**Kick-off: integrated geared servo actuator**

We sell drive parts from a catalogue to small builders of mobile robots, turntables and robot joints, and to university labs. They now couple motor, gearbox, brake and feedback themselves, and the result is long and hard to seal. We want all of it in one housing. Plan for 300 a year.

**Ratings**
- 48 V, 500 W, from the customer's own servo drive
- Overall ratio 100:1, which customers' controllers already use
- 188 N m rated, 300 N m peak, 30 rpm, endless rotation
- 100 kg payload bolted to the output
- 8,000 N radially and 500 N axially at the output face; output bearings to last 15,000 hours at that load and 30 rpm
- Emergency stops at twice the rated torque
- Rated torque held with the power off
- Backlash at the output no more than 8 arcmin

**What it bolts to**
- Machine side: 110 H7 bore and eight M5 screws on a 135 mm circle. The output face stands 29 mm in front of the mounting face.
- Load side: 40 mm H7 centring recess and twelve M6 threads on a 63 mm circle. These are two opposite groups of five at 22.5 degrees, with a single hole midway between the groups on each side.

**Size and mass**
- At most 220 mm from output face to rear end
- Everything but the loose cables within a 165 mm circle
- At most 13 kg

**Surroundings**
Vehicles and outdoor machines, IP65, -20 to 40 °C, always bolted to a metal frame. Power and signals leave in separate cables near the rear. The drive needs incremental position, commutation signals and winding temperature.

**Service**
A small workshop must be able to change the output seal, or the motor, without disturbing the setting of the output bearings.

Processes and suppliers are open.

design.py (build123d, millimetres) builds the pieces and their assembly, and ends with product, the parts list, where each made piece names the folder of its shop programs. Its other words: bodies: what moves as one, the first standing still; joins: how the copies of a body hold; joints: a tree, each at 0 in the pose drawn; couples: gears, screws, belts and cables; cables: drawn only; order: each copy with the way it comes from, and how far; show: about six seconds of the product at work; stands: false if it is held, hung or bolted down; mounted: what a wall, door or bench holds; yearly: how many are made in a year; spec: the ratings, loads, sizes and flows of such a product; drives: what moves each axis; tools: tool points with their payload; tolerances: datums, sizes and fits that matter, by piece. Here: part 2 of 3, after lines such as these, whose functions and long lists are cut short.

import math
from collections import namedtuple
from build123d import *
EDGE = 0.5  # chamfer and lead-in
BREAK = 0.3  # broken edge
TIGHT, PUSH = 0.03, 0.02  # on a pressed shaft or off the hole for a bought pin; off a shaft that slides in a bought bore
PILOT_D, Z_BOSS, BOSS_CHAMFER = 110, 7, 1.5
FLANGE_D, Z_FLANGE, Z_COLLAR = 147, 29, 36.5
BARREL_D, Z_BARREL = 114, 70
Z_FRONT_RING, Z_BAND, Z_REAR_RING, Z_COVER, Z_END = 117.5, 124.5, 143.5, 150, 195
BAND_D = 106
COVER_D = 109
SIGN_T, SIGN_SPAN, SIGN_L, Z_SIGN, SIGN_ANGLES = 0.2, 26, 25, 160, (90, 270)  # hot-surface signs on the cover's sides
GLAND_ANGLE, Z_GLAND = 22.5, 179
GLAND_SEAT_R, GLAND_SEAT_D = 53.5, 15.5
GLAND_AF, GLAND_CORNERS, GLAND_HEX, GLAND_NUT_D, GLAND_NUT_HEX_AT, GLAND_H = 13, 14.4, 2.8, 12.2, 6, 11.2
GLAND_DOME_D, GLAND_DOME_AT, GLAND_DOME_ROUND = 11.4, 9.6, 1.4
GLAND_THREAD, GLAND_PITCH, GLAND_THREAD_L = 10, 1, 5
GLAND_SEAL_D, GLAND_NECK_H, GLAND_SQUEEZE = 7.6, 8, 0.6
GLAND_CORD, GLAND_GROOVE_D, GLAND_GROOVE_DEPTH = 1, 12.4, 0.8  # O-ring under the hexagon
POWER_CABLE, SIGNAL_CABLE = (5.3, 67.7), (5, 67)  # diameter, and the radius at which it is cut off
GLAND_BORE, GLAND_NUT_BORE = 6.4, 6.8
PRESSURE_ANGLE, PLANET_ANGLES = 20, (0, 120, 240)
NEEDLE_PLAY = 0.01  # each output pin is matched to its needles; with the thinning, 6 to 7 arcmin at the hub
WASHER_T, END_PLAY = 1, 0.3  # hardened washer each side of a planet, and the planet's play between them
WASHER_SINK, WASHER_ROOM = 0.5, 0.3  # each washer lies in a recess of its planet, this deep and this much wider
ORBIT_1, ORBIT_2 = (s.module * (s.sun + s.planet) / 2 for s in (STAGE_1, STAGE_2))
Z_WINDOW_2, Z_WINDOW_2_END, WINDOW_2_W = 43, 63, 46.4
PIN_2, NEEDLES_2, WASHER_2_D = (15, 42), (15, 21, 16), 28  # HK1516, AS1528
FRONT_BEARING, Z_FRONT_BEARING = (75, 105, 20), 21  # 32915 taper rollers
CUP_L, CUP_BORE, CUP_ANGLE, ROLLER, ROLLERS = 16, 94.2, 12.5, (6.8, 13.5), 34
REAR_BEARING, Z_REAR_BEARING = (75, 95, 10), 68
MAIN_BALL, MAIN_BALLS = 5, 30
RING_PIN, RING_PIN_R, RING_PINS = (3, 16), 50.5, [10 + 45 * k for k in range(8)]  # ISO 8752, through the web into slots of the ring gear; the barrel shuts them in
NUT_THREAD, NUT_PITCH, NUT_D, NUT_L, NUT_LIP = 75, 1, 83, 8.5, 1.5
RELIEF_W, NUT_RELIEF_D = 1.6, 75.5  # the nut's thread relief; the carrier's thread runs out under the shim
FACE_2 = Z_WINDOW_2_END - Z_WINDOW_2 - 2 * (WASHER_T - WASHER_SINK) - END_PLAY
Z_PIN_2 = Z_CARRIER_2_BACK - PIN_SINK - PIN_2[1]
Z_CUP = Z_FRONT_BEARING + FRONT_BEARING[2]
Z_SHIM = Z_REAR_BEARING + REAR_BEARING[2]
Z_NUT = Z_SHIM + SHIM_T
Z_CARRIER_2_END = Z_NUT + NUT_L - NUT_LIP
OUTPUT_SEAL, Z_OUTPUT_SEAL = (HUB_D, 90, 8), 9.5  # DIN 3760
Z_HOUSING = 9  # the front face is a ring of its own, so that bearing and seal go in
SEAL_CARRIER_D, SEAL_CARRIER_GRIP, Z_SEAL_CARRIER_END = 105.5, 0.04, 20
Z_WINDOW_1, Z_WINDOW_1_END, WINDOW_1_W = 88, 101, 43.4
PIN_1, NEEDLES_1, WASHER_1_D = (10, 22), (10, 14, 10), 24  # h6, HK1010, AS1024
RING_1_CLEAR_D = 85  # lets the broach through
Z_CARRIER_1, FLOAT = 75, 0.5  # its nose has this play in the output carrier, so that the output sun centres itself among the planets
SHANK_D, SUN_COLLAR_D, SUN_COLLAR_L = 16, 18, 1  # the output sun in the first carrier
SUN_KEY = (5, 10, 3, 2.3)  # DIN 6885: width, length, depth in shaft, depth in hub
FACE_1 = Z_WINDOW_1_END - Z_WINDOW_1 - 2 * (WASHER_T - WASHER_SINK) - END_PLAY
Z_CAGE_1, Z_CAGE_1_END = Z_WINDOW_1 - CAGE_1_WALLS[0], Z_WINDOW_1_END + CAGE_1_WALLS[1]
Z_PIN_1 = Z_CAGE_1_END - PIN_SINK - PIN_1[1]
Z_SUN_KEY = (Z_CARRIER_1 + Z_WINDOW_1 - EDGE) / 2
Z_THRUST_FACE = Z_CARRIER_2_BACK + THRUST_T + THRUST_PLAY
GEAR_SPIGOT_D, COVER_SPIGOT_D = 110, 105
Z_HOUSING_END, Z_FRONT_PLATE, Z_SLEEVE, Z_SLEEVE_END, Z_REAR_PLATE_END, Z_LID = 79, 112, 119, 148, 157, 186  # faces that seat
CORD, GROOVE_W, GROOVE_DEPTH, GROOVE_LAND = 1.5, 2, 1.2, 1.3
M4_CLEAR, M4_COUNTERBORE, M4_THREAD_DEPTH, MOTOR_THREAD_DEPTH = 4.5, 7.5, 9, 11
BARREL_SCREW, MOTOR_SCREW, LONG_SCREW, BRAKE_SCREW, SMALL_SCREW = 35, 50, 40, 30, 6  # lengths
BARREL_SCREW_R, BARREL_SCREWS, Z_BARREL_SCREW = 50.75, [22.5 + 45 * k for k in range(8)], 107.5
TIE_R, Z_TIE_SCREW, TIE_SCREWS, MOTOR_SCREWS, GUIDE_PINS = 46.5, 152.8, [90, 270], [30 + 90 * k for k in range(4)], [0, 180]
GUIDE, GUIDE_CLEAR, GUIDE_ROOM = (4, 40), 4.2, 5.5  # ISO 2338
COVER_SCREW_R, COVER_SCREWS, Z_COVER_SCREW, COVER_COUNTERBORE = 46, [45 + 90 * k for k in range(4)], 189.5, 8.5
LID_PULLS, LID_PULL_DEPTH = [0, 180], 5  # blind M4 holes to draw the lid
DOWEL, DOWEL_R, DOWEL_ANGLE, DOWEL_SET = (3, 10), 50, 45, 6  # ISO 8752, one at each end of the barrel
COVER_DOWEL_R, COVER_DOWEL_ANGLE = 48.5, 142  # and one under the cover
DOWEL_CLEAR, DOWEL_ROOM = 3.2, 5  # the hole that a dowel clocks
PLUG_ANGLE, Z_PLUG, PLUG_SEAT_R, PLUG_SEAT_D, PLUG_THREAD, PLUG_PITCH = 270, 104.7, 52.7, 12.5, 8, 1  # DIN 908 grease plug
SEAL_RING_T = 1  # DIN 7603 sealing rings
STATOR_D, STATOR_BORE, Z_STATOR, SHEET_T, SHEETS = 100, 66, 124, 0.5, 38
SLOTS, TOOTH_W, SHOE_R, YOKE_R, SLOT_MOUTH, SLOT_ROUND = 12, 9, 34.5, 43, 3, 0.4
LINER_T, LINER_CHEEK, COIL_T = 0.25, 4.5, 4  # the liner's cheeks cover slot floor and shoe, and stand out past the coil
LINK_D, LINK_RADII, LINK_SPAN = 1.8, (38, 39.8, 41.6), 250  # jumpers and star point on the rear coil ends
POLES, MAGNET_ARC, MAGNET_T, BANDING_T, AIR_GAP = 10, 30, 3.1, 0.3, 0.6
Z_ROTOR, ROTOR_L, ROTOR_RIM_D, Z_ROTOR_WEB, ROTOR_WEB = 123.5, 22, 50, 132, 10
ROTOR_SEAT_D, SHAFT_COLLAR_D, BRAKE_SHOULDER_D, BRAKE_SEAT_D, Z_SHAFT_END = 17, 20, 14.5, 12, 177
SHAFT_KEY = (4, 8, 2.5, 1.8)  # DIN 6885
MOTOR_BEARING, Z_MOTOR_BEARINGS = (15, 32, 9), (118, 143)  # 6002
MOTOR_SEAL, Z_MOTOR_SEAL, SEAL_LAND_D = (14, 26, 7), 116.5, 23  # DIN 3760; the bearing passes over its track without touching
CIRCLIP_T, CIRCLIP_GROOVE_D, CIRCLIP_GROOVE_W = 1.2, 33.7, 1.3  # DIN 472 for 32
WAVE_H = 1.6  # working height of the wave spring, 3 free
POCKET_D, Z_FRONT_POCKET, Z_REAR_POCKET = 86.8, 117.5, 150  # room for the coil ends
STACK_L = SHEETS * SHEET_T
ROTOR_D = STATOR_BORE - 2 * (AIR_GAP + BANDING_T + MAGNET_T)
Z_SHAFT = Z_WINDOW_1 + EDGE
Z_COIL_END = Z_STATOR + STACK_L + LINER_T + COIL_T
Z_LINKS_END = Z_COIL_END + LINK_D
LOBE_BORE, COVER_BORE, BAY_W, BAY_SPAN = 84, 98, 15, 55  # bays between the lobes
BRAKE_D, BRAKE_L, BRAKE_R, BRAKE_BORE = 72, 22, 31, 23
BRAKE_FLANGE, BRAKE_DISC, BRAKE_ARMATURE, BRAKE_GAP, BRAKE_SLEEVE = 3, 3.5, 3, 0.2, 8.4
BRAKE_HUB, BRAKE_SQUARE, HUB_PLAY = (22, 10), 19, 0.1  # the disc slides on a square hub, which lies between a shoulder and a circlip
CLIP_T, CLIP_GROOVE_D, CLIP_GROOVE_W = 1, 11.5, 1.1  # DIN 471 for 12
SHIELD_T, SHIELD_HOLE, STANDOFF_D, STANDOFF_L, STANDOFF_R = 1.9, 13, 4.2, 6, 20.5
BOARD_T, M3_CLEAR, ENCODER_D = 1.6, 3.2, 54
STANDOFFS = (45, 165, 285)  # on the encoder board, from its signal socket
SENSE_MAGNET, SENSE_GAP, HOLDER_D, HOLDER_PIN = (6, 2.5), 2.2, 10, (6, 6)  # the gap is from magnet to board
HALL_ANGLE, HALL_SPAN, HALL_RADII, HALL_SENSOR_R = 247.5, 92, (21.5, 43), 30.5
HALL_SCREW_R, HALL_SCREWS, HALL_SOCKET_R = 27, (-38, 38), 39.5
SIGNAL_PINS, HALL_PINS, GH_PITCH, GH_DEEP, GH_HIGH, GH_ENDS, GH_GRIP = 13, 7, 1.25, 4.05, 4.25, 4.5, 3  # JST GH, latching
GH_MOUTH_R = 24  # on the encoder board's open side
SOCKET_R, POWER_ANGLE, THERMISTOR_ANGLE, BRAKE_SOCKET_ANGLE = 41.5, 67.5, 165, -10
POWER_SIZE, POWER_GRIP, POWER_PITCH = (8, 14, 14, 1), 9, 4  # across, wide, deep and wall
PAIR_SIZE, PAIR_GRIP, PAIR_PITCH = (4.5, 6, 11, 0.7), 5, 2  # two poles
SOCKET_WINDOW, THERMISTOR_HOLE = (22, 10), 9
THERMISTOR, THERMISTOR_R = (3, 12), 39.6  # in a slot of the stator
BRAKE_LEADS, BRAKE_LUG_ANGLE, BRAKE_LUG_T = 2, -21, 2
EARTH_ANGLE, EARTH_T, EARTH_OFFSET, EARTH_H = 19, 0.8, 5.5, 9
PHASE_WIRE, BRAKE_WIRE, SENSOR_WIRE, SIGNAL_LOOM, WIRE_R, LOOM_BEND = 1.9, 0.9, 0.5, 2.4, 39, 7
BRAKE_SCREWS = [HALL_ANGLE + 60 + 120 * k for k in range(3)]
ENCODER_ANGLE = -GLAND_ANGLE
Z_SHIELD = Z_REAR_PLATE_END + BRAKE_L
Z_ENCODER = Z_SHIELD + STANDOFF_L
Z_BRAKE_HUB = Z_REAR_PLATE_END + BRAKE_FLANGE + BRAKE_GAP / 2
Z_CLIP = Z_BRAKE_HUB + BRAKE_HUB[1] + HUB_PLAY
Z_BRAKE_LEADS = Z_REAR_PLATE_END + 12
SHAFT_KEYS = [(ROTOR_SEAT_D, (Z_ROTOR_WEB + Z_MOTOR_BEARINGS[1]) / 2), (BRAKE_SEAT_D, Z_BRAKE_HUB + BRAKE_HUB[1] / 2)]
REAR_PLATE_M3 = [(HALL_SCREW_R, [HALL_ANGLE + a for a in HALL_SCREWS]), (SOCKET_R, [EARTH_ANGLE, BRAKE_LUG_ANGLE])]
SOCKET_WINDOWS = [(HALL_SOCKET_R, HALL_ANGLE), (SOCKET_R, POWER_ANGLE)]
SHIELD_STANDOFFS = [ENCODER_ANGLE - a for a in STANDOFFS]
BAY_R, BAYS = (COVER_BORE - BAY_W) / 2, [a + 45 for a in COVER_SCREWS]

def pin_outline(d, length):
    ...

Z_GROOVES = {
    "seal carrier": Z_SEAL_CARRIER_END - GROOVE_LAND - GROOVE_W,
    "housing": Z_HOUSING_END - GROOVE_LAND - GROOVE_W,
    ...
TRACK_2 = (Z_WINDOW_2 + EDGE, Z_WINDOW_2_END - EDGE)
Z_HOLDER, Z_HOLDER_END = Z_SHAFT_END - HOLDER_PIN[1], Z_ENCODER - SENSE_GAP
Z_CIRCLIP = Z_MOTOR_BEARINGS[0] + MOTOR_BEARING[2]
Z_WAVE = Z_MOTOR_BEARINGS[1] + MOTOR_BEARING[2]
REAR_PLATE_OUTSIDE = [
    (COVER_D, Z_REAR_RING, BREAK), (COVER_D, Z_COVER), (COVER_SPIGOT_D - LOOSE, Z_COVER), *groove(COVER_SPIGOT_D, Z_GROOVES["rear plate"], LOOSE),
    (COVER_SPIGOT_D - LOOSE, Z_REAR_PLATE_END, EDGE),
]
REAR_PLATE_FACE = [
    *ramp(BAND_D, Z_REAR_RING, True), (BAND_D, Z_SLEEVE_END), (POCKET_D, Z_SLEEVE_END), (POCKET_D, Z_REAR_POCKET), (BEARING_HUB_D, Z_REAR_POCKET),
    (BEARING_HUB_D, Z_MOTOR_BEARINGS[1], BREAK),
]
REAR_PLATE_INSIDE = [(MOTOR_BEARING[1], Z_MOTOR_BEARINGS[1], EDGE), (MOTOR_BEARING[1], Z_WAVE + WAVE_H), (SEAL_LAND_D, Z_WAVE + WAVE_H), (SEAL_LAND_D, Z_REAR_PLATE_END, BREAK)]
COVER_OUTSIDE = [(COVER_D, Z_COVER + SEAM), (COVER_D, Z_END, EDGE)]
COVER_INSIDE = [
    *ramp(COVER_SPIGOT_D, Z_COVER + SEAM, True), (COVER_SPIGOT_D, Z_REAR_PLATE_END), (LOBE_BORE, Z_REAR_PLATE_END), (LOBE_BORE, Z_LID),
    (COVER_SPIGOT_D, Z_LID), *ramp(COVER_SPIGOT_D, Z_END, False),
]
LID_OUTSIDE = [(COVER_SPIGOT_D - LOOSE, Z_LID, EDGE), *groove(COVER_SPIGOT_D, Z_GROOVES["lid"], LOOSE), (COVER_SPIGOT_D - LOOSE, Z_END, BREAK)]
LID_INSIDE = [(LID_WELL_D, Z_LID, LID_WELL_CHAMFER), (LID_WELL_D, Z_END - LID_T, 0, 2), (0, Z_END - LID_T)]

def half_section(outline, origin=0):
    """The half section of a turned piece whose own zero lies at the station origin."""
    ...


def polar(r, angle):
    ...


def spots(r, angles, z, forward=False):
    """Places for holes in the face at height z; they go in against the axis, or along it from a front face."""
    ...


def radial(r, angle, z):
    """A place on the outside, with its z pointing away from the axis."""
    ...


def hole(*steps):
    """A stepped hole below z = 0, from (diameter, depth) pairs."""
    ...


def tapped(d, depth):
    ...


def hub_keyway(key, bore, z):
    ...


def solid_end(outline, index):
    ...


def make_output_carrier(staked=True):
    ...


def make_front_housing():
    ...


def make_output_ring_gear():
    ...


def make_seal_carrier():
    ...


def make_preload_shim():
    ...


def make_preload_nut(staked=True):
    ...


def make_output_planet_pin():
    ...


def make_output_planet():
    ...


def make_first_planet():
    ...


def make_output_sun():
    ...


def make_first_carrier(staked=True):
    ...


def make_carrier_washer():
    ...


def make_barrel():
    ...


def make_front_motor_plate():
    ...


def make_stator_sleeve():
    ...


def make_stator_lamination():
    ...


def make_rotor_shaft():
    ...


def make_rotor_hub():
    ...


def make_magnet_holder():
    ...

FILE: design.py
def make_rear_motor_plate():
    back, web, rim = Z_REAR_PLATE_END - Z_REAR_RING, Z_REAR_PLATE_END - Z_REAR_POCKET, Z_REAR_PLATE_END - Z_SLEEVE_END
    with BuildPart() as plate:
        revolve(half_section(REAR_PLATE_FACE[::-1] + REAR_PLATE_OUTSIDE + REAR_PLATE_INSIDE[::-1], Z_REAR_RING), Axis.Z)
        with spots(TIE_R, TIE_SCREWS + MOTOR_SCREWS, back):
            add(hole((M4_CLEAR, rim), (M4_COUNTERBORE, Z_REAR_PLATE_END - Z_TIE_SCREW)), mode=Mode.SUBTRACT)
        with spots(TIE_R, GUIDE_PINS, back - rim, forward=True):
            add(hole((GUIDE_CLEAR, GUIDE_ROOM)), mode=Mode.SUBTRACT)
        for r, angles in ((COVER_SCREW_R, COVER_SCREWS), (BRAKE_R, BRAKE_SCREWS)):
            with spots(r, angles, back):
                add(hole((4, rim)), mode=Mode.SUBTRACT)
        for r, angles in REAR_PLATE_M3:
            with spots(r, angles, back):
                add(hole((3, web)), mode=Mode.SUBTRACT)
        with spots(COVER_DOWEL_R, [COVER_DOWEL_ANGLE], back):
            add(hole((DOWEL[0], DOWEL_SET)), mode=Mode.SUBTRACT)
        with spots(SOCKET_R, [THERMISTOR_ANGLE], back):
            add(hole((THERMISTOR_HOLE, rim)), mode=Mode.SUBTRACT)
        with BuildSketch(Plane.XY.offset(back)):  # windows for the Hall board's and the winding's sockets
            with Locations(*[Rot(0, 0, a) * Pos(r, 0) for r, a in SOCKET_WINDOWS]):
                SlotOverall(*SOCKET_WINDOW, rotation=90)
        extrude(amount=-rim, mode=Mode.SUBTRACT)
    return plate.part


def make_encoder_shield():
    with BuildPart() as shield:
        with BuildSketch():
            Circle(BRAKE_D / 2)
            Circle(SHIELD_HOLE / 2, mode=Mode.SUBTRACT)
            with spots(BRAKE_R, BRAKE_SCREWS, 0):
                Circle(M4_CLEAR / 2, mode=Mode.SUBTRACT)
            with spots(STANDOFF_R, SHIELD_STANDOFFS, 0):
                Circle(STANDOFF_D / 2, mode=Mode.SUBTRACT)
        extrude(amount=SHIELD_T)
    return shield.part


def make_encoder_board():
    with BuildPart() as board:
        with BuildSketch():
            Circle(ENCODER_D / 2)
            with spots(STANDOFF_R, STANDOFFS, 0):
                Circle(M3_CLEAR / 2, mode=Mode.SUBTRACT)
        extrude(amount=BOARD_T)
    return board.part


def sector(r0, r1, span):
    with BuildSketch() as shape:
        with BuildLine():
            for r in (r0, r1):
                CenterArc((0, 0), r, -span / 2, span)
            for way in (1, -1):
                Line(polar(r0, way * span / 2), polar(r1, way * span / 2))
        make_face()
    return shape.sketch


def make_hall_board():
    with BuildPart() as board:
        extrude(sector(*HALL_RADII, HALL_SPAN), BOARD_T, dir=(0, 0, 1))
        with spots(HALL_SCREW_R, HALL_SCREWS, BOARD_T):
            Hole(M3_CLEAR / 2)
    return board.part


def make_rear_cover():
    with BuildPart() as cover:
        revolve(half_section(COVER_OUTSIDE + COVER_INSIDE[::-1], Z_COVER), Axis.Z)
        with BuildSketch(Plane.XY.offset(Z_LID - Z_COVER)):  # bays for plugs and wires
            for angle in BAYS:
                with BuildLine(mode=Mode.PRIVATE) as middle:
                    CenterArc((0, 0), BAY_R, angle - BAY_SPAN / 2, BAY_SPAN)
                SlotArc(middle.edge(), BAY_W)
        extrude(amount=Z_REAR_PLATE_END - Z_LID, mode=Mode.SUBTRACT)
        with spots(COVER_SCREW_R, COVER_SCREWS, Z_LID - Z_COVER):
            add(hole((M4_CLEAR, Z_LID - Z_REAR_PLATE_END)), mode=Mode.SUBTRACT)
        with spots(COVER_DOWEL_R, [COVER_DOWEL_ANGLE], Z_REAR_PLATE_END - Z_COVER, forward=True):
            add(hole((DOWEL_CLEAR, DOWEL_ROOM)), mode=Mode.SUBTRACT)
        with Locations(*[radial(COVER_D / 2, way * GLAND_ANGLE, Z_GLAND - Z_COVER) for way in (1, -1)]):
            add(hole((GLAND_SEAT_D, COVER_D / 2 - GLAND_SEAT_R), (GLAND_THREAD, (COVER_D - COVER_BORE) / 2 + 1)), mode=Mode.SUBTRACT)
    return cover.part


def make_lid():
    with BuildPart() as lid:
        revolve(half_section([*LID_OUTSIDE, solid_end(LID_OUTSIDE, -1), *LID_INSIDE[::-1]], Z_LID), Axis.Z)
        with spots(COVER_SCREW_R, COVER_SCREWS, Z_END - Z_LID):
            add(hole((M4_CLEAR, Z_END - Z_LID), (COVER_COUNTERBORE, Z_END - Z_COVER_SCREW + SEAL_RING_T)), mode=Mode.SUBTRACT)
        with spots(COVER_SCREW_R, LID_PULLS, Z_END - Z_LID):
            add(tapped(4, LID_PULL_DEPTH), mode=Mode.SUBTRACT)
    return lid.part


# ---- Bought parts, to their catalogue sizes


def make_ring(bore, outside, width, edge=0):
    with BuildPart() as ring:
        with BuildSketch():
            Circle(outside / 2)
            Circle(bore / 2, mode=Mode.SUBTRACT)
        extrude(amount=width)
        if edge:
            chamfer(ring.edges().filter_by(GeomType.CIRCLE), edge)
    return ring.part


def make_small_bearing_ring(size, outer):
    bore, outside, width = size
    split = bore + 0.32 * (outside - bore)
    return make_ring(split + 0.6, outside, width, 0.2) if outer else make_ring(bore, split, width, 0.2)

def make_taper_cup():
    """Its thick end lies on z = 0."""
    outside, mouth = FRONT_BEARING[1], CUP_BORE + 2 * CUP_L * math.tan(math.radians(CUP_ANGLE))
    with BuildPart() as cup:
        revolve(half_section([(CUP_BORE, 0), (outside, 0, 0, 1), (outside, CUP_L, BREAK), (mouth, CUP_L)]), Axis.Z)
    return cup.part


def roller_place():
    """The middle of a roller, with z along it; it stands just clear of the cup's raceway."""
    z, lean = CUP_L / 2, math.radians(CUP_ANGLE)
    return Pos(CUP_BORE / 2 + z * math.tan(lean), 0, z) * Rot(0, CUP_ANGLE, 0) * Pos(-ROLLER[0] / 2 - 0.02, 0, 0)


def make_taper_cone():
    (bore, _, width), (d, length) = FRONT_BEARING, ROLLER
    track = [(roller_place() * Pos(-d / 2 + rib * d, 0, way * length / 2)).position for rib, way in ((0.12, -1), (0, -1), (0, 1), (0.35, 1))]
    with BuildPart() as cone:
        revolve(half_section([(bore, 0, BREAK), (2 * track[0].X, 0), *[(2 * p.X, p.Z) for p in track], (2 * track[-1].X, width), (bore, width, 0, 1)]), Axis.Z)
    return cone.part


def make_taper_rollers():
    # The rollers' own taper is left out
    d, length = ROLLER
    cage = [(roller_place() * Pos(out * d, 0, way * (length / 2 + 1))).position for out, way in ((0.1, -1), (0.25, -1), (0.25, 1), (0.1, 1))]
    with BuildPart() as rollers:
        revolve(half_section([(2 * p.X, p.Z) for p in cage]), Axis.Z)
        with Locations(*[Rot(0, 0, 360 * k / ROLLERS) * roller_place() for k in range(ROLLERS)]):
            Cylinder(d / 2, length)
    return rollers.part


def make_main_bearing_ring(size, outer):
    """Angular contact: the outer ring has no shoulder at +z."""
    bore, outside, width = size
    pitch = (bore + outside) / 2
    d0, d1 = (pitch + 0.6 * MAIN_BALL, outside) if outer else (bore, pitch - 0.6 * MAIN_BALL)
    with BuildPart() as ring:
        with BuildSketch(Plane.XZ) as section:
            with Locations(((d0 + d1) / 4, width / 2)):
                Rectangle((d1 - d0) / 2, width)
            chamfer(section.vertices(), 0.4)
            with Locations((pitch / 2, width / 2)):
                Circle(MAIN_BALL * 0.52, mode=Mode.SUBTRACT)
                if outer:
                    Rectangle(MAIN_BALL * 0.9, width / 2, align=(Align.CENTER, Align.MIN), mode=Mode.SUBTRACT)
        revolve(axis=Axis.Z)
    return ring.part


def make_main_bearing_balls(size):
    pitch_r, width = (size[0] + size[1]) / 4, size[2]
    with BuildPart() as balls:
        with BuildSketch(Plane.XZ):  # cage
            with Locations((pitch_r, width / 2 + MAIN_BALL * 0.2)):
                Rectangle(MAIN_BALL * 0.35, MAIN_BALL * 0.8)
        revolve(axis=Axis.Z)
        with Locations((0, 0, width / 2)), PolarLocations(pitch_r, MAIN_BALLS):
            Sphere(MAIN_BALL / 2)
    return balls.part


def make_needle_cup(size, needle):
    bore, outside, length = size
    wall = (outside - bore) / 2 - needle
    with BuildPart() as cup:
        Cylinder(outside / 2, length)
        fillet(cup.edges().filter_by(GeomType.CIRCLE), 0.8 * wall)
        Cylinder(outside / 2 - wall, length - 2 * wall, mode=Mode.SUBTRACT)
        Cylinder(bore / 2 + 0.2 * needle, length, mode=Mode.SUBTRACT)
    return cup.part


def make_needles(size, needle, count, play):
    bore, outside, length = size
    middle, room = (bore + needle) / 2, length - (outside - bore) + 2 * needle
    with BuildPart() as needles:
        Cylinder(middle + 0.25 * needle, room - 0.2)  # cage
        Cylinder(middle - 0.2 * needle, room, mode=Mode.SUBTRACT)
        with PolarLocations(middle, count):
            Cylinder(needle / 2 - play / 4, room - 0.4 * needle - 0.6)
    return needles.part


def make_pin(d, length):
    with BuildPart() as pin:
        revolve(half_section([(0, 0), *pin_outline(d, length), (0, length)]), Axis.Z)
    return pin.part


def make_spring_pin(d, length):
    wall, slot = 0.6, 0.36
    with BuildPart() as pin:
        with Locations((0, 0, -length / 2)):
            Cylinder(d / 2, length)
            chamfer(pin.edges().filter_by(GeomType.CIRCLE), wall, wall / 2)
            Cylinder(d / 2 - wall, length, mode=Mode.SUBTRACT)
        with Locations((0, -d / 2, -length / 2)):
            Box(slot, d, length, mode=Mode.SUBTRACT)
    return pin.part


def make_shaft_seal(size, dust_lip=False):
    """The air side lies on z = 0."""
    r, h, w = size[0] / 2, (size[1] - size[0]) / 2, size[2]
    case = [(0.93, 0), (1, 0.1), (1, 0.9), (0.93, 1), (0.76, 1), (0.72, 0.95), (0.72, 0.28)]
    lip = [(0.3, 0.28), (0.25, 0.42), (0.3, 0.56), (0.3, 0.76), (0.36, 0.8), (0.36, 0.88), (0.3, 0.95), (0.23, 0.95), (0, 0.72), (0.205, 0.28), (0.22, 0)]
    with BuildPart() as seal:
        with BuildSketch(Plane.XZ):
            Polygon(*[(r + a * h, b * w) for a, b in case], *[(r + a * w, b * w) for a, b in lip], align=None)
            with Locations((r + 0.34 * w, 0.66 * w)):
                Circle(0.07 * w)  # garter spring
            if dust_lip:
                Polygon(*[(r + a * w, b * w) for a, b in ((0, 0.04), (0.25, 0.02), (0.25, 0.2), (0, 0.1))], align=None)
        revolve(axis=Axis.Z)
    return seal.part


def make_o_ring(bore_d):
    """As it sits in its groove, under a bore of that diameter."""
    with BuildPart() as ring:
        Torus((bore_d - GROOVE_DEPTH) / 2, CORD / 2)
    return ring.part


def make_circlip():
    outer, back, lug, plier, gap = CIRCLIP_GROOVE_D / 2, 3.2, 5.4, 2.5, 6.6
    with BuildPart() as ring:
        with BuildSketch():
            Circle(outer)
            with Locations((0, -0.2 * back)):
                Circle(outer - 0.8 * back, mode=Mode.SUBTRACT)
            with spots(outer - lug / 2 - 0.1, (247, 293), 0):
                Circle(lug / 2)
                Circle(plier / 2, mode=Mode.SUBTRACT)
            Rectangle(gap, 2 * outer, align=(Align.CENTER, Align.MAX), mode=Mode.SUBTRACT)
        extrude(amount=CIRCLIP_T)
    return ring.part


def make_shaft_circlip():
    inner, back, lug, plier, gap = CLIP_GROOVE_D / 2, 1.8, 3.3, 1.7, 3.3
    with BuildPart() as ring:
        with BuildSketch():
            with Locations((0, 0.2 * back)):
                Circle(inner + 0.8 * back)
            with spots(inner + lug / 2 - 0.1, (243, 297), 0):
                Circle(lug / 2 + 0.1)
                Circle(plier / 2, mode=Mode.SUBTRACT)
            Circle(inner, mode=Mode.SUBTRACT)
            Rectangle(gap, 2 * inner, align=(Align.CENTER, Align.MAX), mode=Mode.SUBTRACT)
        extrude(amount=CLIP_T)
    return ring.part


def make_wave_spring():
    sheet, wave = 0.4, (WAVE_H - 0.4) / 2
    rims = [Edge.make_spline([(*polar(d / 2, a), wave + wave * math.cos(math.radians(3 * a))) for a in range(0, 360, 10)], periodic=True) for d in (26.4, 31.6)]
    with BuildPart() as spring:
        extrude(Face.make_surface_from_curves(*rims), amount=sheet, dir=(0, 0, 1))
    return spring.part


def make_key(key):
    with BuildPart() as bar:
        with BuildSketch():
            SlotOverall(key[1], key[0])
        extrude(amount=key[0])
        chamfer(bar.faces().sort_by(Axis.Z)[0].edges() + bar.faces().sort_by(Axis.Z)[-1].edges(), 0.2)
    return bar.part


def make_socket_screw(d, length, head_d, head_h, socket, button=False):
    with BuildPart() as screw:
        head = [(head_d, 0), (head_d, 0.25), (head_d - 0.5, 0.4 * head_h), (socket + 0.5, head_h)] if button else [(head_d, 0), (head_d, head_h, 0.1 * d)]
        revolve(half_section([(0, -length), (d, -length, 0.12 * d), (d, 0), *head, (0, head_h)]), Axis.Z)
        with BuildSketch(Plane.XY.offset(head_h)):
            RegularPolygon(socket / 2, 6, major_radius=False)
        extrude(amount=-0.55 * head_h, mode=Mode.SUBTRACT)
    return screw.part


def make_cap_screw(length):
    return make_socket_screw(4, length, 7, 4, 3)


def make_grease_plug():
    return make_socket_screw(PLUG_THREAD, 8, 12, 3, 4)


def round_tooth(grow):
    """The section of a stator tooth, grown all round; it stands on the tooth's shoe, along the tooth."""
    with BuildSketch(Plane.YZ) as section:
        if grow:
            RectangleRounded(TOOTH_W + 2 * grow, STACK_L + 2 * grow, grow)
        else:
            Rectangle(TOOTH_W, STACK_L)
    return section.sketch


def make_slot_liner():
    """A sleeve round the tooth, between a cheek on the shoe and one on the slot's floor."""
    length = YOKE_R - SHOE_R
    with BuildPart() as liner:
        extrude(round_tooth(LINER_T), length)
        for x in (0, length - LINER_T):
            extrude(Pos(x, 0, 0) * round_tooth(LINER_CHEEK), LINER_T)
        extrude(round_tooth(0), length, mode=Mode.SUBTRACT)
        folds = [edge for end in (0, -1) for edge in liner.faces().sort_by(Axis.X)[end].inner_wires()[0].edges()]
        chamfer(folds, BREAK)
    return liner.part


def make_coil():
    with BuildPart() as coil:
        extrude(round_tooth(LINER_T + COIL_T), YOKE_R - SHOE_R - 2 * LINER_T)
        extrude(round_tooth(LINER_T), YOKE_R - SHOE_R, mode=Mode.SUBTRACT)
    return coil.part


def make_coil_links():
    with BuildPart() as links:
        with BuildSketch(Plane.XZ):
            with Locations(*[(r, LINK_D / 2) for r in LINK_RADII]):
                Circle(LINK_D / 2)
            with Locations((LINK_RADII[1], LINK_D / 2)):  # lacing and resin
                Rectangle(LINK_RADII[2] - LINK_RADII[0], LINK_D)
        revolve(axis=Axis.Z, revolution_arc=LINK_SPAN)
    return links.part


def make_magnet():
    with BuildPart() as magnet:
        extrude(sector(ROTOR_D / 2, ROTOR_D / 2 + MAGNET_T, MAGNET_ARC), ROTOR_L, dir=(0, 0, 1))
    return magnet.part


def make_disc(d, height, edge=0.2):
    with BuildPart() as disc:
        Cylinder(d / 2, height, align=(Align.CENTER, Align.CENTER, Align.MIN))
        chamfer(disc.edges().filter_by(GeomType.CIRCLE), edge)
    return disc.part


def make_brake_body():
    coil_at = BRAKE_FLANGE + BRAKE_DISC + BRAKE_ARMATURE + BRAKE_GAP
    with BuildPart() as body:
        add(make_ring(BRAKE_BORE, BRAKE_D, BRAKE_FLANGE))
        with Locations((0, 0, coil_at)):
            add(make_ring(BRAKE_BORE, BRAKE_D, BRAKE_L - coil_at, EDGE))
        with spots(BRAKE_R, BRAKE_SCREWS, BRAKE_L - 1):
            add(hole((BRAKE_SLEEVE, BRAKE_L - 2)))  # spacer sleeves
            Hole(4.3 / 2)
    return body.part


def make_brake_armature():
    with BuildPart() as plate:
        add(make_ring(BRAKE_BORE, BRAKE_D - 1, BRAKE_ARMATURE))
        with spots(BRAKE_R, BRAKE_SCREWS, 0):
            Hole(BRAKE_SLEEVE / 2 + 0.2)
    return plate.part


def make_brake_disc():
    with BuildPart() as disc:
        with BuildSketch():
            Circle(BRAKE_R - BRAKE_SLEEVE / 2 - 1)
            Rectangle(BRAKE_SQUARE + HUB_PLAY, BRAKE_SQUARE + HUB_PLAY, rotation=45, mode=Mode.SUBTRACT)
        extrude(amount=BRAKE_DISC)
    return disc.part


def make_brake_hub():
    with BuildPart() as hub:
        with BuildSketch():
            Circle(BRAKE_HUB[0] / 2)
            Rectangle(BRAKE_SQUARE, BRAKE_SQUARE, rotation=45, mode=Mode.INTERSECT)
        extrude(amount=BRAKE_HUB[1])
        chamfer(hub.faces().sort_by(Axis.Z)[-1].edges(), EDGE)
        Hole(BRAKE_SEAT_D / 2)
        extrude(hub_keyway(SHAFT_KEY, BRAKE_SEAT_D, 0), BRAKE_HUB[1], mode=Mode.SUBTRACT)
    return hub.part


def keyed_tongue(high, wide):
    """The section in which a plug meets its socket, across x; one cut corner keys it."""
    with BuildSketch(Plane.YZ) as tongue:
        Rectangle(wide, high)
        chamfer(tongue.vertices().group_by(Axis.Y)[-1].sort_by(Axis.X)[-1], high / 3)
    return tongue.sketch


def make_socket(high, wide, deep, wall):
    """Its mouth lies on x = 0 and looks along +x."""
    with BuildPart() as socket:
        Box(deep, wide, high, align=(Align.MAX, Align.CENTER, Align.CENTER))
        extrude(keyed_tongue(high - 2 * wall, wide - 2 * wall), -0.7 * deep, mode=Mode.SUBTRACT)
    return socket.part


def make_plug(high, wide, deep, wall, grip):
    with BuildPart() as plug:
        Box(grip, wide, high, align=(Align.MIN, Align.CENTER, Align.CENTER))
        extrude(keyed_tongue(high - 2 * wall + TIGHT, wide - 2 * wall + TIGHT), -0.65 * deep)
    return plug.part


def gh_size(pins):
    return GH_HIGH, (pins - 1) * GH_PITCH + GH_ENDS, GH_DEEP, 0.5


def make_brake_socket():
    _, wide, deep, _ = PAIR_SIZE
    out, across = polar(SOCKET_R, BRAKE_LUG_ANGLE - BRAKE_SOCKET_ANGLE)
    screw = (across, SOCKET_R - out)
    with BuildPart() as socket:
        add(make_socket(*PAIR_SIZE))
        with BuildSketch(Plane.YZ.offset(-deep)):  # screw lug
            SlotCenterPoint((across / 2, screw[1] / 2), screw, wide)
            with Locations(screw):
                Circle(M3_CLEAR / 2, mode=Mode.SUBTRACT)
        extrude(amount=BRAKE_LUG_T)
    return socket.part


def make_earth_lug():
    with BuildPart() as lug:
        with BuildSketch():
            Circle(3.2)
            Rectangle(3, EARTH_OFFSET, align=(Align.CENTER, Align.MAX))
            Circle(M3_CLEAR / 2, mode=Mode.SUBTRACT)
        extrude(amount=EARTH_T)
        with Locations((0, -EARTH_OFFSET, 0)):  # upright crimp barrel
            Cylinder(1.8, EARTH_H, align=(Align.CENTER, Align.CENTER, Align.MIN))
        with Locations((0, -EARTH_OFFSET, EARTH_H)):
            Hole(1, 4)
    return lug.part


def gland_hexagon(z):
    with BuildPart() as hexagon:
        revolve(half_section([(0, z), (GLAND_CORNERS + 0.6, z, 1), (GLAND_CORNERS + 0.6, z + GLAND_HEX, 1), (0, z + GLAND_HEX)]), Axis.Z)
        with BuildSketch(Plane.XY.offset(z)):
            RegularPolygon(GLAND_AF / 2, 6, major_radius=False)
        extrude(amount=GLAND_HEX, mode=Mode.INTERSECT)
    return hexagon.part


def make_gland_body():
    with BuildPart() as body:
        add(gland_hexagon(0))
        Cylinder(GLAND_GROOVE_D / 2, 2 * GLAND_GROOVE_DEPTH, mode=Mode.SUBTRACT)
        revolve(half_section([(0, -GLAND_THREAD_L), (GLAND_THREAD, -GLAND_THREAD_L, EDGE), (GLAND_THREAD, GLAND_NECK_H), (0, GLAND_NECK_H)]), Axis.Z)
        with Locations((0, 0, GLAND_NECK_H)):
            add(hole((GLAND_SEAL_D, GLAND_NECK_H - GLAND_HEX), (GLAND_BORE, GLAND_NECK_H + GLAND_THREAD_L)), mode=Mode.SUBTRACT)
    return body.part


def make_gland_o_ring():
    with BuildPart() as ring:
        Torus((GLAND_THREAD + GLAND_CORD) / 2, GLAND_CORD / 2)
    return ring.part


def make_gland_nut():
    with BuildPart() as nut:
        add(gland_hexagon(GLAND_NUT_HEX_AT))
        revolve(half_section([
            (0, GLAND_HEX + BREAK), (GLAND_NUT_D, GLAND_HEX + BREAK, BREAK), (GLAND_NUT_D, GLAND_DOME_AT, 0, BREAK),
            (GLAND_DOME_D, GLAND_DOME_AT), (GLAND_DOME_D, GLAND_H, 0, GLAND_DOME_ROUND), (0, GLAND_H),
        ]), Axis.Z)
        with Locations(Location((0, 0, GLAND_HEX), (180, 0, 0))):
            add(hole((GLAND_THREAD, GLAND_NECK_H + 1.5 - GLAND_HEX), (GLAND_NUT_BORE, GLAND_H)), mode=Mode.SUBTRACT)
    return nut.part


def make_cable(d, end_r):
    return make_disc(d, end_r - GLAND_SEAT_R + GLAND_THREAD_L)


def make_hot_sign():
    """A printed film, bent as it lies on the cover."""
    with BuildPart() as sign:
        extrude(sector(COVER_D / 2, COVER_D / 2 + SIGN_T, SIGN_SPAN), SIGN_L, dir=(0, 0, 1))
    return sign.part


# ---- Placing

AXIS_HEIGHT = FLANGE_D / 2
AXIS = Plane(origin=(0, 0, AXIS_HEIGHT), x_dir=(0, 0, 1), z_dir=(1, 0, 0)).location
FLIP = Rot(180, 0, 0)


def place(z, r=0, angle=0):
    return AXIS * Rot(0, 0, angle) * Pos(r, 0, z)


def point(z, r=0, angle=0):
    return list(place(z, r, angle).position)


def around(z, r, angles):
    return [place(z, r, a) for a in angles]


def planet_places(orbit, *stations):
    return [at for z in stations for at in around(z, orbit, PLANET_ANGLES)]


def upright(z, r, angle):
    """The mouth of a socket that looks to the rear."""
    return place(z, r, angle) * Rot(0, -90, 0)


def key_place(key, shaft_d, z):
    return AXIS * radial(shaft_d / 2 - key[2], 0, z)


def o_ring_place(name):
    return place(Z_GROOVES[name] + GROOVE_W / 2)


Z_PLANET_2, Z_PLANET_1 = (z + WASHER_T - WASHER_SINK + END_PLAY / 2 for z in (Z_WINDOW_2, Z_WINDOW_1))
Z_NEEDLES_2, Z_NEEDLES_1 = Z_PLANET_2 + FACE_2 / 2, Z_PLANET_1 + FACE_1 / 2
FRONT_BEARING_PLACE = place(Z_CUP) * FLIP
Z_STATOR_MIDDLE = Z_STATOR + STACK_L / 2
TEETH = [360 * k / SLOTS for k in range(SLOTS)]
DOWELS = [(Z_HOUSING_END, DOWEL_R, DOWEL_ANGLE), (Z_FRONT_PLATE, DOWEL_R, DOWEL_ANGLE), (Z_REAR_PLATE_END, COVER_DOWEL_R, COVER_DOWEL_ANGLE)]
GLANDS = [AXIS * radial(GLAND_SEAT_R, way * GLAND_ANGLE, Z_GLAND) for way in (1, -1)]
Z_SOCKETS = Z_ENCODER + BOARD_T + GH_HIGH / 2
SIGNAL_MOUTH = place(Z_SOCKETS, GH_MOUTH_R, ENCODER_ANGLE)
HALL_MOUTH = place(Z_SOCKETS, GH_MOUTH_R, HALL_ANGLE)
HALL_BOARD_MOUTH = upright(Z_REAR_POCKET + GH_DEEP, HALL_SOCKET_R, HALL_ANGLE)
POWER_MOUTH = upright(Z_LINKS_END + POWER_SIZE[2], SOCKET_R, POWER_ANGLE)
THERMISTOR_MOUTH = upright(Z_LINKS_END + PAIR_SIZE[2], SOCKET_R, THERMISTOR_ANGLE)
BRAKE_MOUTH = upright(Z_REAR_PLATE_END + PAIR_SIZE[2], SOCKET_R, BRAKE_SOCKET_ANGLE)

if __name__ == "__main__":
    output_planet, first_planet, carrier_washer = make_output_planet(), make_first_planet(), make_carrier_washer()
    cup_2, needles_2 = make_needle_cup(NEEDLES_2, 2), make_needles(NEEDLES_2, 2, 20, NEEDLE_PLAY)
    cup_1, needles_1 = make_needle_cup(NEEDLES_1, 1.5), make_needles(NEEDLES_1, 1.5, 18, 3 * NEEDLE_PLAY)
    pin_2, pin_1, dowel, guide_pin = make_output_planet_pin(), make_pin(*PIN_1), make_spring_pin(*DOWEL), make_disc(*GUIDE, 0.4)
    ring_pin = make_spring_pin(*RING_PIN)
    washer_2, washer_1 = make_ring(PIN_2[0] + 0.1, WASHER_2_D, WASHER_T), make_ring(PIN_1[0] + 0.1, WASHER_1_D, WASHER_T)
    motor_outer, motor_inner = make_small_bearing_ring(MOTOR_BEARING, True), make_small_bearing_ring(MOTOR_BEARING, False)
    lamination, liner, coil, magnet, shaft_key = make_stator_lamination(), make_slot_liner(), make_coil(), make_magnet(), make_key(SHAFT_KEY)
    barrel_screw, motor_screw, long_screw, brake_screw = (make_cap_screw(length) for length in (BARREL_SCREW, MOTOR_SCREW, LONG_SCREW, BRAKE_SCREW))
    small_screw, cover_ring, standoff = make_socket_screw(3, SMALL_SCREW, 5.7, 1.65, 2, button=True), make_ring(4.2, 8, SEAL_RING_T), make_ring(3, STANDOFF_D, STANDOFF_L)
    gear_o_ring, sleeve_o_ring, cover_o_ring = make_o_ring(GEAR_SPIGOT_D), make_o_ring(BAND_D), make_o_ring(COVER_SPIGOT_D)
    hall_plug, pair_plug = make_plug(*gh_size(HALL_PINS), GH_GRIP), make_plug(*PAIR_SIZE, PAIR_GRIP)
    gland_body, gland_nut, gland_o_ring = make_gland_body(), make_gland_nut(), make_gland_o_ring()
    hot_sign = make_hot_sign()
    gland_seal = make_ring(SIGNAL_CABLE[0] - GLAND_SQUEEZE, GLAND_SEAL_D, GLAND_NECK_H + 1.5 - GLAND_HEX)
    assembly = Compound(children=[
        place(Z_HOUSING) * make_front_housing(),  # Front housing-1
        place(Z_CUP) * make_output_ring_gear(),  # Output ring gear-1
        *[at * ring_pin for at in around(TRACK_2[1] + RING_PIN[1], RING_PIN_R, RING_PINS)],  # Ring gear pin
        place(Z_BOSS) * make_seal_carrier(),  # Seal carrier-1
        o_ring_place("seal carrier") * make_o_ring(SEAL_CARRIER_D),  # Front O-ring-1
        place(Z_OUTPUT_SEAL) * make_shaft_seal(OUTPUT_SEAL, dust_lip=True),  # Output seal-1
        place(0) * make_output_carrier(),  # Output carrier-1
        FRONT_BEARING_PLACE * make_taper_cup(),  # Front bearing outer ring-1
        FRONT_BEARING_PLACE * make_taper_cone(),  # Front bearing inner ring-1
        FRONT_BEARING_PLACE * make_taper_rollers(),  # Front bearing rollers-1
        place(Z_REAR_BEARING) * make_main_bearing_ring(REAR_BEARING, True),  # Rear bearing outer ring-1
        place(Z_REAR_BEARING) * make_main_bearing_ring(REAR_BEARING, False),  # Rear bearing inner ring-1
        place(Z_REAR_BEARING) * make_main_bearing_balls(REAR_BEARING),  # Rear bearing balls-1
        place(Z_SHIM) * make_preload_shim(),  # Preload shim-1
        place(Z_NUT) * make_preload_nut(),  # Preload nut-1
        *[at * output_planet for at in planet_places(ORBIT_2, Z_PLANET_2)],  # Output planet
        *[at * cup_2 for at in planet_places(ORBIT_2, Z_NEEDLES_2)],  # Output needle cup
        *[at * needles_2 for at in planet_places(ORBIT_2, Z_NEEDLES_2)],  # Output needles
        *[at * pin_2 for at in planet_places(ORBIT_2, Z_PIN_2)],  # Output planet pin
        *[at * washer_2 for at in planet_places(ORBIT_2, Z_WINDOW_2, Z_WINDOW_2_END - WASHER_T)],  # Output planet washer
        place(Z_WINDOW_2) * make_output_sun(),  # Output sun-1
        key_place(SUN_KEY, SHANK_D, Z_SUN_KEY) * make_key(SUN_KEY),  # Sun key-1
        place(Z_CARRIER_1) * make_first_carrier(),  # First carrier-1
        *[at * carrier_washer for at in (place(Z_THRUST_FACE) * FLIP, place(Z_CAGE_1_END))],  # Carrier washer
        *[at * first_planet for at in planet_places(ORBIT_1, Z_PLANET_1)],  # First planet
        *[at * cup_1 for at in planet_places(ORBIT_1, Z_NEEDLES_1)],  # First needle cup
        *[at * needles_1 for at in planet_places(ORBIT_1, Z_NEEDLES_1)],  # First needles
        *[at * pin_1 for at in planet_places(ORBIT_1, Z_PIN_1)],  # First planet pin
        *[at * washer_1 for at in planet_places(ORBIT_1, Z_WINDOW_1, Z_WINDOW_1_END - WASHER_T)],  # First planet washer
        place(Z_BARREL) * make_barrel(),  # Barrel-1
        *[at * barrel_screw for at in around(Z_BARREL_SCREW, BARREL_SCREW_R, BARREL_SCREWS)],  # Barrel screw, thread lock
        *[place(z - DOWEL_SET + DOWEL[1], r, angle) * dowel for z, r, angle in DOWELS],  # Dowel
        *[o_ring_place(name) * gear_o_ring for name in ("housing", "front plate")],  # Gear O-ring
        AXIS * radial(PLUG_SEAT_R, PLUG_ANGLE, Z_PLUG) * make_ring(8.2, 11.5, SEAL_RING_T),  # Plug sealing ring-1
        AXIS * radial(PLUG_SEAT_R + SEAL_RING_T, PLUG_ANGLE, Z_PLUG) * make_grease_plug(),  # Grease plug-1
        place(Z_FRONT_PLATE) * make_front_motor_plate(),  # Front motor plate-1
        o_ring_place("plate boss") * make_o_ring(RING_1_CLEAR_D),  # Boss O-ring-1
        *[at * guide_pin for at in around(Z_FRONT_PLATE + EDGE, TIE_R, GUIDE_PINS)],  # Guide pin
        place(Z_MOTOR_SEAL) * FLIP * make_shaft_seal(MOTOR_SEAL),  # Motor seal-1
        *[place(z) * motor_outer for z in Z_MOTOR_BEARINGS],  # Motor bearing outer ring
        *[place(z) * motor_inner for z in Z_MOTOR_BEARINGS],  # Motor bearing inner ring
        place(Z_CIRCLIP) * make_circlip(),  # Circlip-1
        place(Z_WAVE) * make_wave_spring(),  # Wave spring-1
        place(Z_SHAFT) * make_rotor_shaft(),  # Rotor shaft-1
        *[key_place(SHAFT_KEY, seat_d, z) * shaft_key for seat_d, z in SHAFT_KEYS],  # Shaft key
        place(Z_ROTOR) * make_rotor_hub(),  # Rotor hub-1
        *[place(Z_ROTOR, 0, 360 * k / POLES) * magnet for k in range(POLES)],  # Rotor magnet
        place(Z_ROTOR) * make_ring(ROTOR_D + 2 * MAGNET_T, STATOR_BORE - 2 * AIR_GAP, ROTOR_L),  # Rotor banding-1
        place(Z_SLEEVE) * make_stator_sleeve(),  # Stator sleeve-1
        *[o_ring_place(name) * sleeve_o_ring for name in ("sleeve front", "sleeve rear")],  # Sleeve O-ring
        *[place(Z_STATOR + k * SHEET_T) * lamination for k in range(SHEETS)],  # Stator lamination
        *[at * liner for at in around(Z_STATOR_MIDDLE, SHOE_R, TEETH)],  # Slot liner
        *[at * coil for at in around(Z_STATOR_MIDDLE, SHOE_R + LINER_T, TEETH)],  # Stator coil
        place(Z_COIL_END, 0, POWER_ANGLE - LINK_SPAN / 2) * make_coil_links(),  # Coil links-1
        POWER_MOUTH * make_socket(*POWER_SIZE),  # Power socket-1
        place(Z_STATOR + STACK_L - THERMISTOR[1], THERMISTOR_R, THERMISTOR_ANGLE) * make_disc(*THERMISTOR),  # Thermistor-1
        THERMISTOR_MOUTH * make_socket(*PAIR_SIZE),  # Thermistor socket-1
        place(Z_REAR_RING) * make_rear_motor_plate(),  # Rear motor plate-1
        *[at * long_screw for at in around(Z_TIE_SCREW, TIE_R, TIE_SCREWS)],  # Tie screw, thread lock
        *[at * motor_screw for at in around(Z_TIE_SCREW, TIE_R, MOTOR_SCREWS)],  # Motor screw, thread lock
        place(Z_REAR_POCKET, 0, HALL_ANGLE) * FLIP * make_hall_board(),  # Hall board-1
        *[at * FLIP * small_screw for at in around(Z_REAR_POCKET - BOARD_T, *REAR_PLATE_M3[0])],  # Board screw, thread lock
        HALL_BOARD_MOUTH * make_socket(*gh_size(HALL_PINS)),  # Hall board socket-1
        place(Z_BRAKE_HUB) * make_brake_hub(),  # Brake hub-1
        place(Z_CLIP) * make_shaft_circlip(),  # Shaft circlip-1
        place(Z_REAR_PLATE_END) * make_brake_body(),  # Brake body-1
        place(Z_REAR_PLATE_END + BRAKE_FLANGE + BRAKE_DISC + BRAKE_GAP) * make_brake_armature(),  # Brake armature-1
        place(Z_BRAKE_HUB) * make_brake_disc(),  # Brake disc-1
        BRAKE_MOUTH * make_brake_socket(),  # Brake socket-1
        place(Z_SHIELD) * make_encoder_shield(),  # Encoder shield-1
        *[at * brake_screw for at in around(Z_SHIELD + SHIELD_T, BRAKE_R, BRAKE_SCREWS)],  # Brake screw, thread lock
        *[at * standoff for at in around(Z_SHIELD, STANDOFF_R, SHIELD_STANDOFFS)],  # Standoff
        place(Z_HOLDER) * make_magnet_holder(),  # Magnet holder-1
        place(Z_HOLDER_END - SENSE_MAGNET[1]) * make_disc(*SENSE_MAGNET),  # Encoder magnet-1
        place(Z_ENCODER + BOARD_T, 0, ENCODER_ANGLE) * FLIP * make_encoder_board(),  # Encoder board-1
        *[at * small_screw for at in around(Z_ENCODER + BOARD_T, STANDOFF_R, SHIELD_STANDOFFS)],  # Board screw, thread lock
        SIGNAL_MOUTH * make_socket(*gh_size(SIGNAL_PINS)),  # Signal socket-1
        SIGNAL_MOUTH * make_plug(*gh_size(SIGNAL_PINS), GH_GRIP),  # Signal plug-1
        HALL_MOUTH * make_socket(*gh_size(HALL_PINS)),  # Hall socket-1
        *[at * hall_plug for at in (HALL_BOARD_MOUTH, HALL_MOUTH)],  # Hall plug
        THERMISTOR_MOUTH * pair_plug,  # Thermistor plug-1
        BRAKE_MOUTH * pair_plug,  # Brake plug-1
        POWER_MOUTH * make_plug(*POWER_SIZE, POWER_GRIP),  # Power plug-1
        place(Z_REAR_PLATE_END, SOCKET_R, EARTH_ANGLE) * make_earth_lug(),  # Earth lug-1
        *[place(Z_REAR_PLATE_END + t, SOCKET_R, a) * small_screw for t, a in zip((EARTH_T, BRAKE_LUG_T), REAR_PLATE_M3[1][1])],  # Lug screw, thread lock

        place(Z_COVER) * make_rear_cover(),  # Rear cover-1
        *[at * hot_sign for at in around(Z_SIGN, 0, SIGN_ANGLES)],  # Hot-surface sign
        place(Z_LID) * make_lid(),  # Lid-1
        *[o_ring_place(name) * cover_o_ring for name in ("rear plate", "lid")],  # Cover O-ring
        *[at * cover_ring for at in around(Z_COVER_SCREW - SEAL_RING_T, COVER_SCREW_R, COVER_SCREWS)],  # Cover sealing ring
        *[at * long_screw for at in around(Z_COVER_SCREW, COVER_SCREW_R, COVER_SCREWS)],  # Cover screw, thread lock
        *[at * gland_body for at in GLANDS],  # Gland body
        *[at * Pos(0, 0, GLAND_GROOVE_DEPTH / 2) * gland_o_ring for at in GLANDS],  # Gland O-ring
        *[at * Pos(0, 0, GLAND_HEX) * gland_seal for at in GLANDS],  # Gland seal
        *[at * gland_nut for at in GLANDS],  # Gland nut
        GLANDS[0] * Pos(0, 0, -GLAND_THREAD_L) * make_cable(*POWER_CABLE),  # Power cable-1
        GLANDS[1] * Pos(0, 0, -GLAND_THREAD_L) * make_cable(*SIGNAL_CABLE),  # Signal cable-1
    ])


# ---- The product

REAR, FRONT = [1, 0, 0], [-1, 0, 0]


def copies(name, count, first=1):
    return [f"{name}-{k}" for k in range(first, first + count)]


def outward(angle):
    return list(place(0, 1, angle).position - place(0).position)


def put(*names, way=REAR, travel=40, **more):
    return {"put": list(names), "from": way, "travel": travel, **more}


def first(*names):
    return {"put": list(names)}


def wound(*names):
    return {"put": list(names), "in_place": "wound"}


def group(name, *steps):
    return {"group": name, "steps": list(steps)}


def planet_steps(stage):
    """Each planet takes its needles, packed with grease, and a washer in each recess; it slides into its window and gets its pin, which is staked."""
    steps = []
    for k, angle in enumerate(PLANET_ANGLES, 1):
        steps += [
            group(
                f"{stage} planet {k}",
                first(f"{stage} planet-{k}"),
                put(f"{stage} needle cup-{k}", f"{stage} needles-{k}"),
                put(f"{stage} planet washer-{k}", way=FRONT),
                put(f"{stage} planet washer-{k + 3}"),
            ),
            put(f"@{stage} planet {k}", way=outward(angle)),
            put(f"{stage} planet pin-{k}", travel=60),
        ]
    return steps


def gland_steps(k, angle):
    way = outward(angle)
    return [put(f"Gland O-ring-{k}", way=way), put(f"Gland body-{k}", f"Gland seal-{k}", f"Gland nut-{k}", way=way)]


def made(folder, material, finish, **more):
    return {"folder": folder, "material": material, "finish": finish, **more}


def bought(name, material, finish, grams, **more):
    return {"bought": name, "material": material, "finish": finish, "grams": grams, **more}


def thread(male, d, pitch, z0, z1):
    return [{"male": male, "d": d, "pitch": pitch, "from": [0, 0, z0], "to": [0, 0, z1]}]


def fit(d, z, size, **more):
    """A band on a diameter as it is drawn, at the height z of its piece."""
    return {"at": [-d / 2, 0, z], "size": size, **more}


def hinge(name, on, moves, at):
    return {"name": name, "type": "hinge", "on": on, "moves": moves, "at": at, "axis": REAR}


def mesh(follows, drive, ratio, follower, driver):
    return {"follows": follows, "drive": drive, "ratio": ratio, "between": [follower, driver], "planet": True}


def via(location, heading):
    """A point of a wire's way, with its heading in that place's own axes."""
    return ["frame", list(location.position), list((location * Pos(*heading)).position - location.position)]


def wire(d, colour, *way):
    return {"d": d, "finish": f"{colour} plastic", "through": list(way)}


def core(gland, along, across):
    """Where a core leaves the jacket, at the inner end of a gland."""
    return GLANDS[gland] * Pos(-along, across, -GLAND_THREAD_L)


OUTWARD, INWARD, ROUND, BACK_ROUND, UP, DOWN = (1, 0, 0), (-1, 0, 0), (0, 1, 0), (0, -1, 0), (0, 0, 1), (0, 0, -1)


def phase_core(colour, along, across, pole):
    """From the red cable past a lobe of the cover, and down to the power plug in an arch that leaves room to draw it."""
    return wire(
        PHASE_WIRE, colour, via(core(0, along, across), DOWN), via(place(Z_GLAND + 1.5 + 1.4 * along, WIRE_R, COVER_SCREWS[0]), ROUND),
        via(POWER_MOUTH * Pos(POWER_GRIP, pole * POWER_PITCH, 0), INWARD),
    )


def brake_core(colour, along, across, pole):
    """From the red cable, in a like arch, to the brake's plug."""
    return wire(
        BRAKE_WIRE, colour, via(core(0, along, across), DOWN), via(place(Z_GLAND + 3 - 2 * pole, SOCKET_R, BRAKE_LEADS), BACK_ROUND),
        via(BRAKE_MOUTH * Pos(PAIR_GRIP, pole * PAIR_PITCH, 0), INWARD),
    )


def brake_lead(colour, pole):
    """From the brake's coil down to the foot of its socket."""
    foot = BRAKE_MOUTH * Pos(BRAKE_LUG_T + 2 - PAIR_SIZE[2], PAIR_SIZE[1] / 2, pole * PAIR_PITCH)
    return wire(BRAKE_WIRE, colour, via(place(Z_BRAKE_LEADS - pole * PAIR_PITCH, BRAKE_D / 2, BRAKE_LEADS), (1, 0, -1)), via(foot, BACK_ROUND))


def signal_lead(d, colour, across):
    """From the blue cable over the shield to the encoder board."""
    return wire(d, colour, via(core(1, 0.7, across), DOWN), via(SIGNAL_MOUTH * Pos(GH_GRIP, across, 0), INWARD))


def over_shield(across):
    """The last of a wire's way to the Hall plug on the encoder board."""
    way = [
        (place(Z_SOCKETS - LOOM_BEND, HALL_SOCKET_R, HALL_ANGLE), UP), (place(Z_SOCKETS, HALL_SOCKET_R - LOOM_BEND, HALL_ANGLE), INWARD),
        (HALL_MOUTH * Pos(GH_GRIP, 0, 0), INWARD),
    ]
    return [via(location * Pos(0, across, 0), heading) for location, heading in way]


def hall_lead(colour, across):
    """From the Hall board up the side of the brake and over the shield to the encoder board."""
    return wire(SENSOR_WIRE, colour, via(HALL_BOARD_MOUTH * Pos(GH_GRIP, across, 0), OUTWARD), *over_shield(across))


def thermistor_lead(pole):
    """Out of its slot and past the coil links to its socket."""
    at = lambda z, r: via(place(z, r, THERMISTOR_ANGLE) * Pos(0, pole * PAIR_PITCH / 2, 0), UP)
    return wire(SENSOR_WIRE, "white", at(Z_STATOR + STACK_L, THERMISTOR_R + 1), at(Z_LINKS_END, LINK_RADII[2] + LINK_D))


def thermistor_branch(pole):
    """The Hall loom's branch: from the thermistor's plug round the brake to the last two pins of the Hall plug."""
    z = Z_BRAKE_LEADS + 3 - 2 * pole
    return wire(
        SENSOR_WIRE, "white", via(THERMISTOR_MOUTH * Pos(PAIR_GRIP, pole * PAIR_PITCH, 0), OUTWARD),
        *[via(place(z, WIRE_R, angle), ROUND) for angle in (THERMISTOR_ANGLE + 15, THERMISTOR_ANGLE + 40, COVER_SCREWS[2])],
        *over_shield((pole - 2.5) * GH_PITCH),
    )


GEAR_STEEL, TOUGH_STEEL, ALUMINIUM = "case-hardening steel 16MnCr5", "alloy steel 42CrMo4", "aluminium 6061-T6"
DARK = "#505154 black zinc steel"
FRONT_BEARING_NAME = "taper roller bearing 32915, 75 x 105 x 20, 72 kN"
REAR_BEARING_NAME = "thin section bearing 71815, 75 x 95 x 10, angular 25 degrees, 13.5 kN"
NEEDLES_2_NAME, NEEDLES_1_NAME = "drawn cup needle bearing HK1516, 15 x 21 x 16", "drawn cup needle bearing HK1010, 10 x 14 x 10"
# The brake holds 1.7 times the rated torque; the gear takes 2.5 times in an emergency stop
BRAKE_NAME = "spring-applied brake 3.2 N m, 24 V, 11.5 W to release, 2.9 W to hold, 72 x 22, flange"
GLAND_NAME = "brass cable gland M10 x 1, cable 3 to 6 mm, IP68"
FRONT_BEARING_PARTS = [f"Front bearing {part}-1" for part in ("outer ring", "inner ring", "rollers")]
REAR_BEARING_PARTS = [f"Rear bearing {part}-1" for part in ("outer ring", "inner ring", "balls")]
LAMINATIONS, COILS, LINERS, MAGNETS = copies("Stator lamination", SHEETS), copies("Stator coil", SLOTS), copies("Slot liner", SLOTS), copies("Rotor magnet", POLES)
PLANETS = [(stage, k, angle) for stage in ("Output", "First") for k, angle in enumerate(PLANET_ANGLES, 1)]
PHASE_CORES = [("brown", 1.35, 0, 1), ("black", 0, 1.35, 0), ("grey", -1.35, 0, -1)]  # colour, place in the cable, pole
BRAKE_CORES = [("red", 1.25, -1.25, -0.5), ("blue", -1.25, -1.25, 0.5)]

product = {
    "name": "Integrated geared servo actuator, 500 W, 48 V, 100:1",
    "yearly": 300,
    "pieces": {
        "Front housing": made("front_housing", TOUGH_STEEL, DARK),
        "Output ring gear": made("output_ring_gear", TOUGH_STEEL, "steel"),
        "Seal carrier": made("seal_carrier", TOUGH_STEEL, DARK),
        "Output carrier": made("output_carrier", TOUGH_STEEL, DARK, set=True, threads=thread(True, NUT_THREAD, NUT_PITCH, Z_NUT, Z_CARRIER_2_END)),
        "Preload shim": made("preload_shim", "steel C45", "steel"),
        # The nut is locked by its lip, which is staked into the carrier's notches; a nut that has been off is replaced
        "Preload nut": made("preload_nut", "steel C45", "blackened steel", set=True, threads=thread(False, NUT_THREAD, NUT_PITCH, 0, NUT_L - NUT_LIP - RELIEF_W)),
        "Output planet": made("output_planet", GEAR_STEEL, "steel"),
        "Output planet pin": made("output_planet_pin", "bearing steel 100Cr6", "ground steel"),
        "Output sun": made("output_sun", GEAR_STEEL, "steel"),
        "First carrier": made("first_carrier", TOUGH_STEEL, "steel", set=True),
        "First planet": made("first_planet", GEAR_STEEL, "steel"),
        "Carrier washer": made("carrier_washer", "phosphor bronze", "bronze"),
        "Barrel": made("barrel", TOUGH_STEEL, DARK),
        "Front motor plate": made("front_motor_plate", ALUMINIUM, "anodised aluminium"),
        "Stator sleeve": made("stator_sleeve", ALUMINIUM, "#a87800 anodised aluminium"),
        "Stator lamination": made("stator_lamination", "electrical steel M400-50A", "steel"),
        "Rotor shaft": made("rotor_shaft", GEAR_STEEL, "steel"),
        "Rotor hub": made("rotor_hub", "free-cutting steel 11SMnPb30", "steel"),
        "Magnet holder": made("magnet_holder", "brass C360", "brass"),
        "Rear motor plate": made("rear_motor_plate", ALUMINIUM, "anodised aluminium"),
        "Encoder shield": made("encoder_shield", "steel DC01", "zinc steel"),
        "Hall board": made("hall_board", "FR4", "green"),
        "Encoder board": made("encoder_board", "FR4", "green"),
        "Rear cover": made("rear_cover", ALUMINIUM, "anodised aluminium"),
        "Lid": made("lid", ALUMINIUM, "anodised aluminium"),
        "Front bearing outer ring": bought(FRONT_BEARING_NAME, "bearing steel", "ground steel", 145),
        "Front bearing inner ring": bought(FRONT_BEARING_NAME, "bearing steel", "ground steel", 225),
        "Front bearing rollers": bought(FRONT_BEARING_NAME, "bearing steel rollers in a steel cage", "bright steel", 150),
        "Rear bearing outer ring": bought(REAR_BEARING_NAME, "bearing steel", "ground steel", 66),
        "Rear bearing inner ring": bought(REAR_BEARING_NAME, "bearing steel", "ground steel", 59),
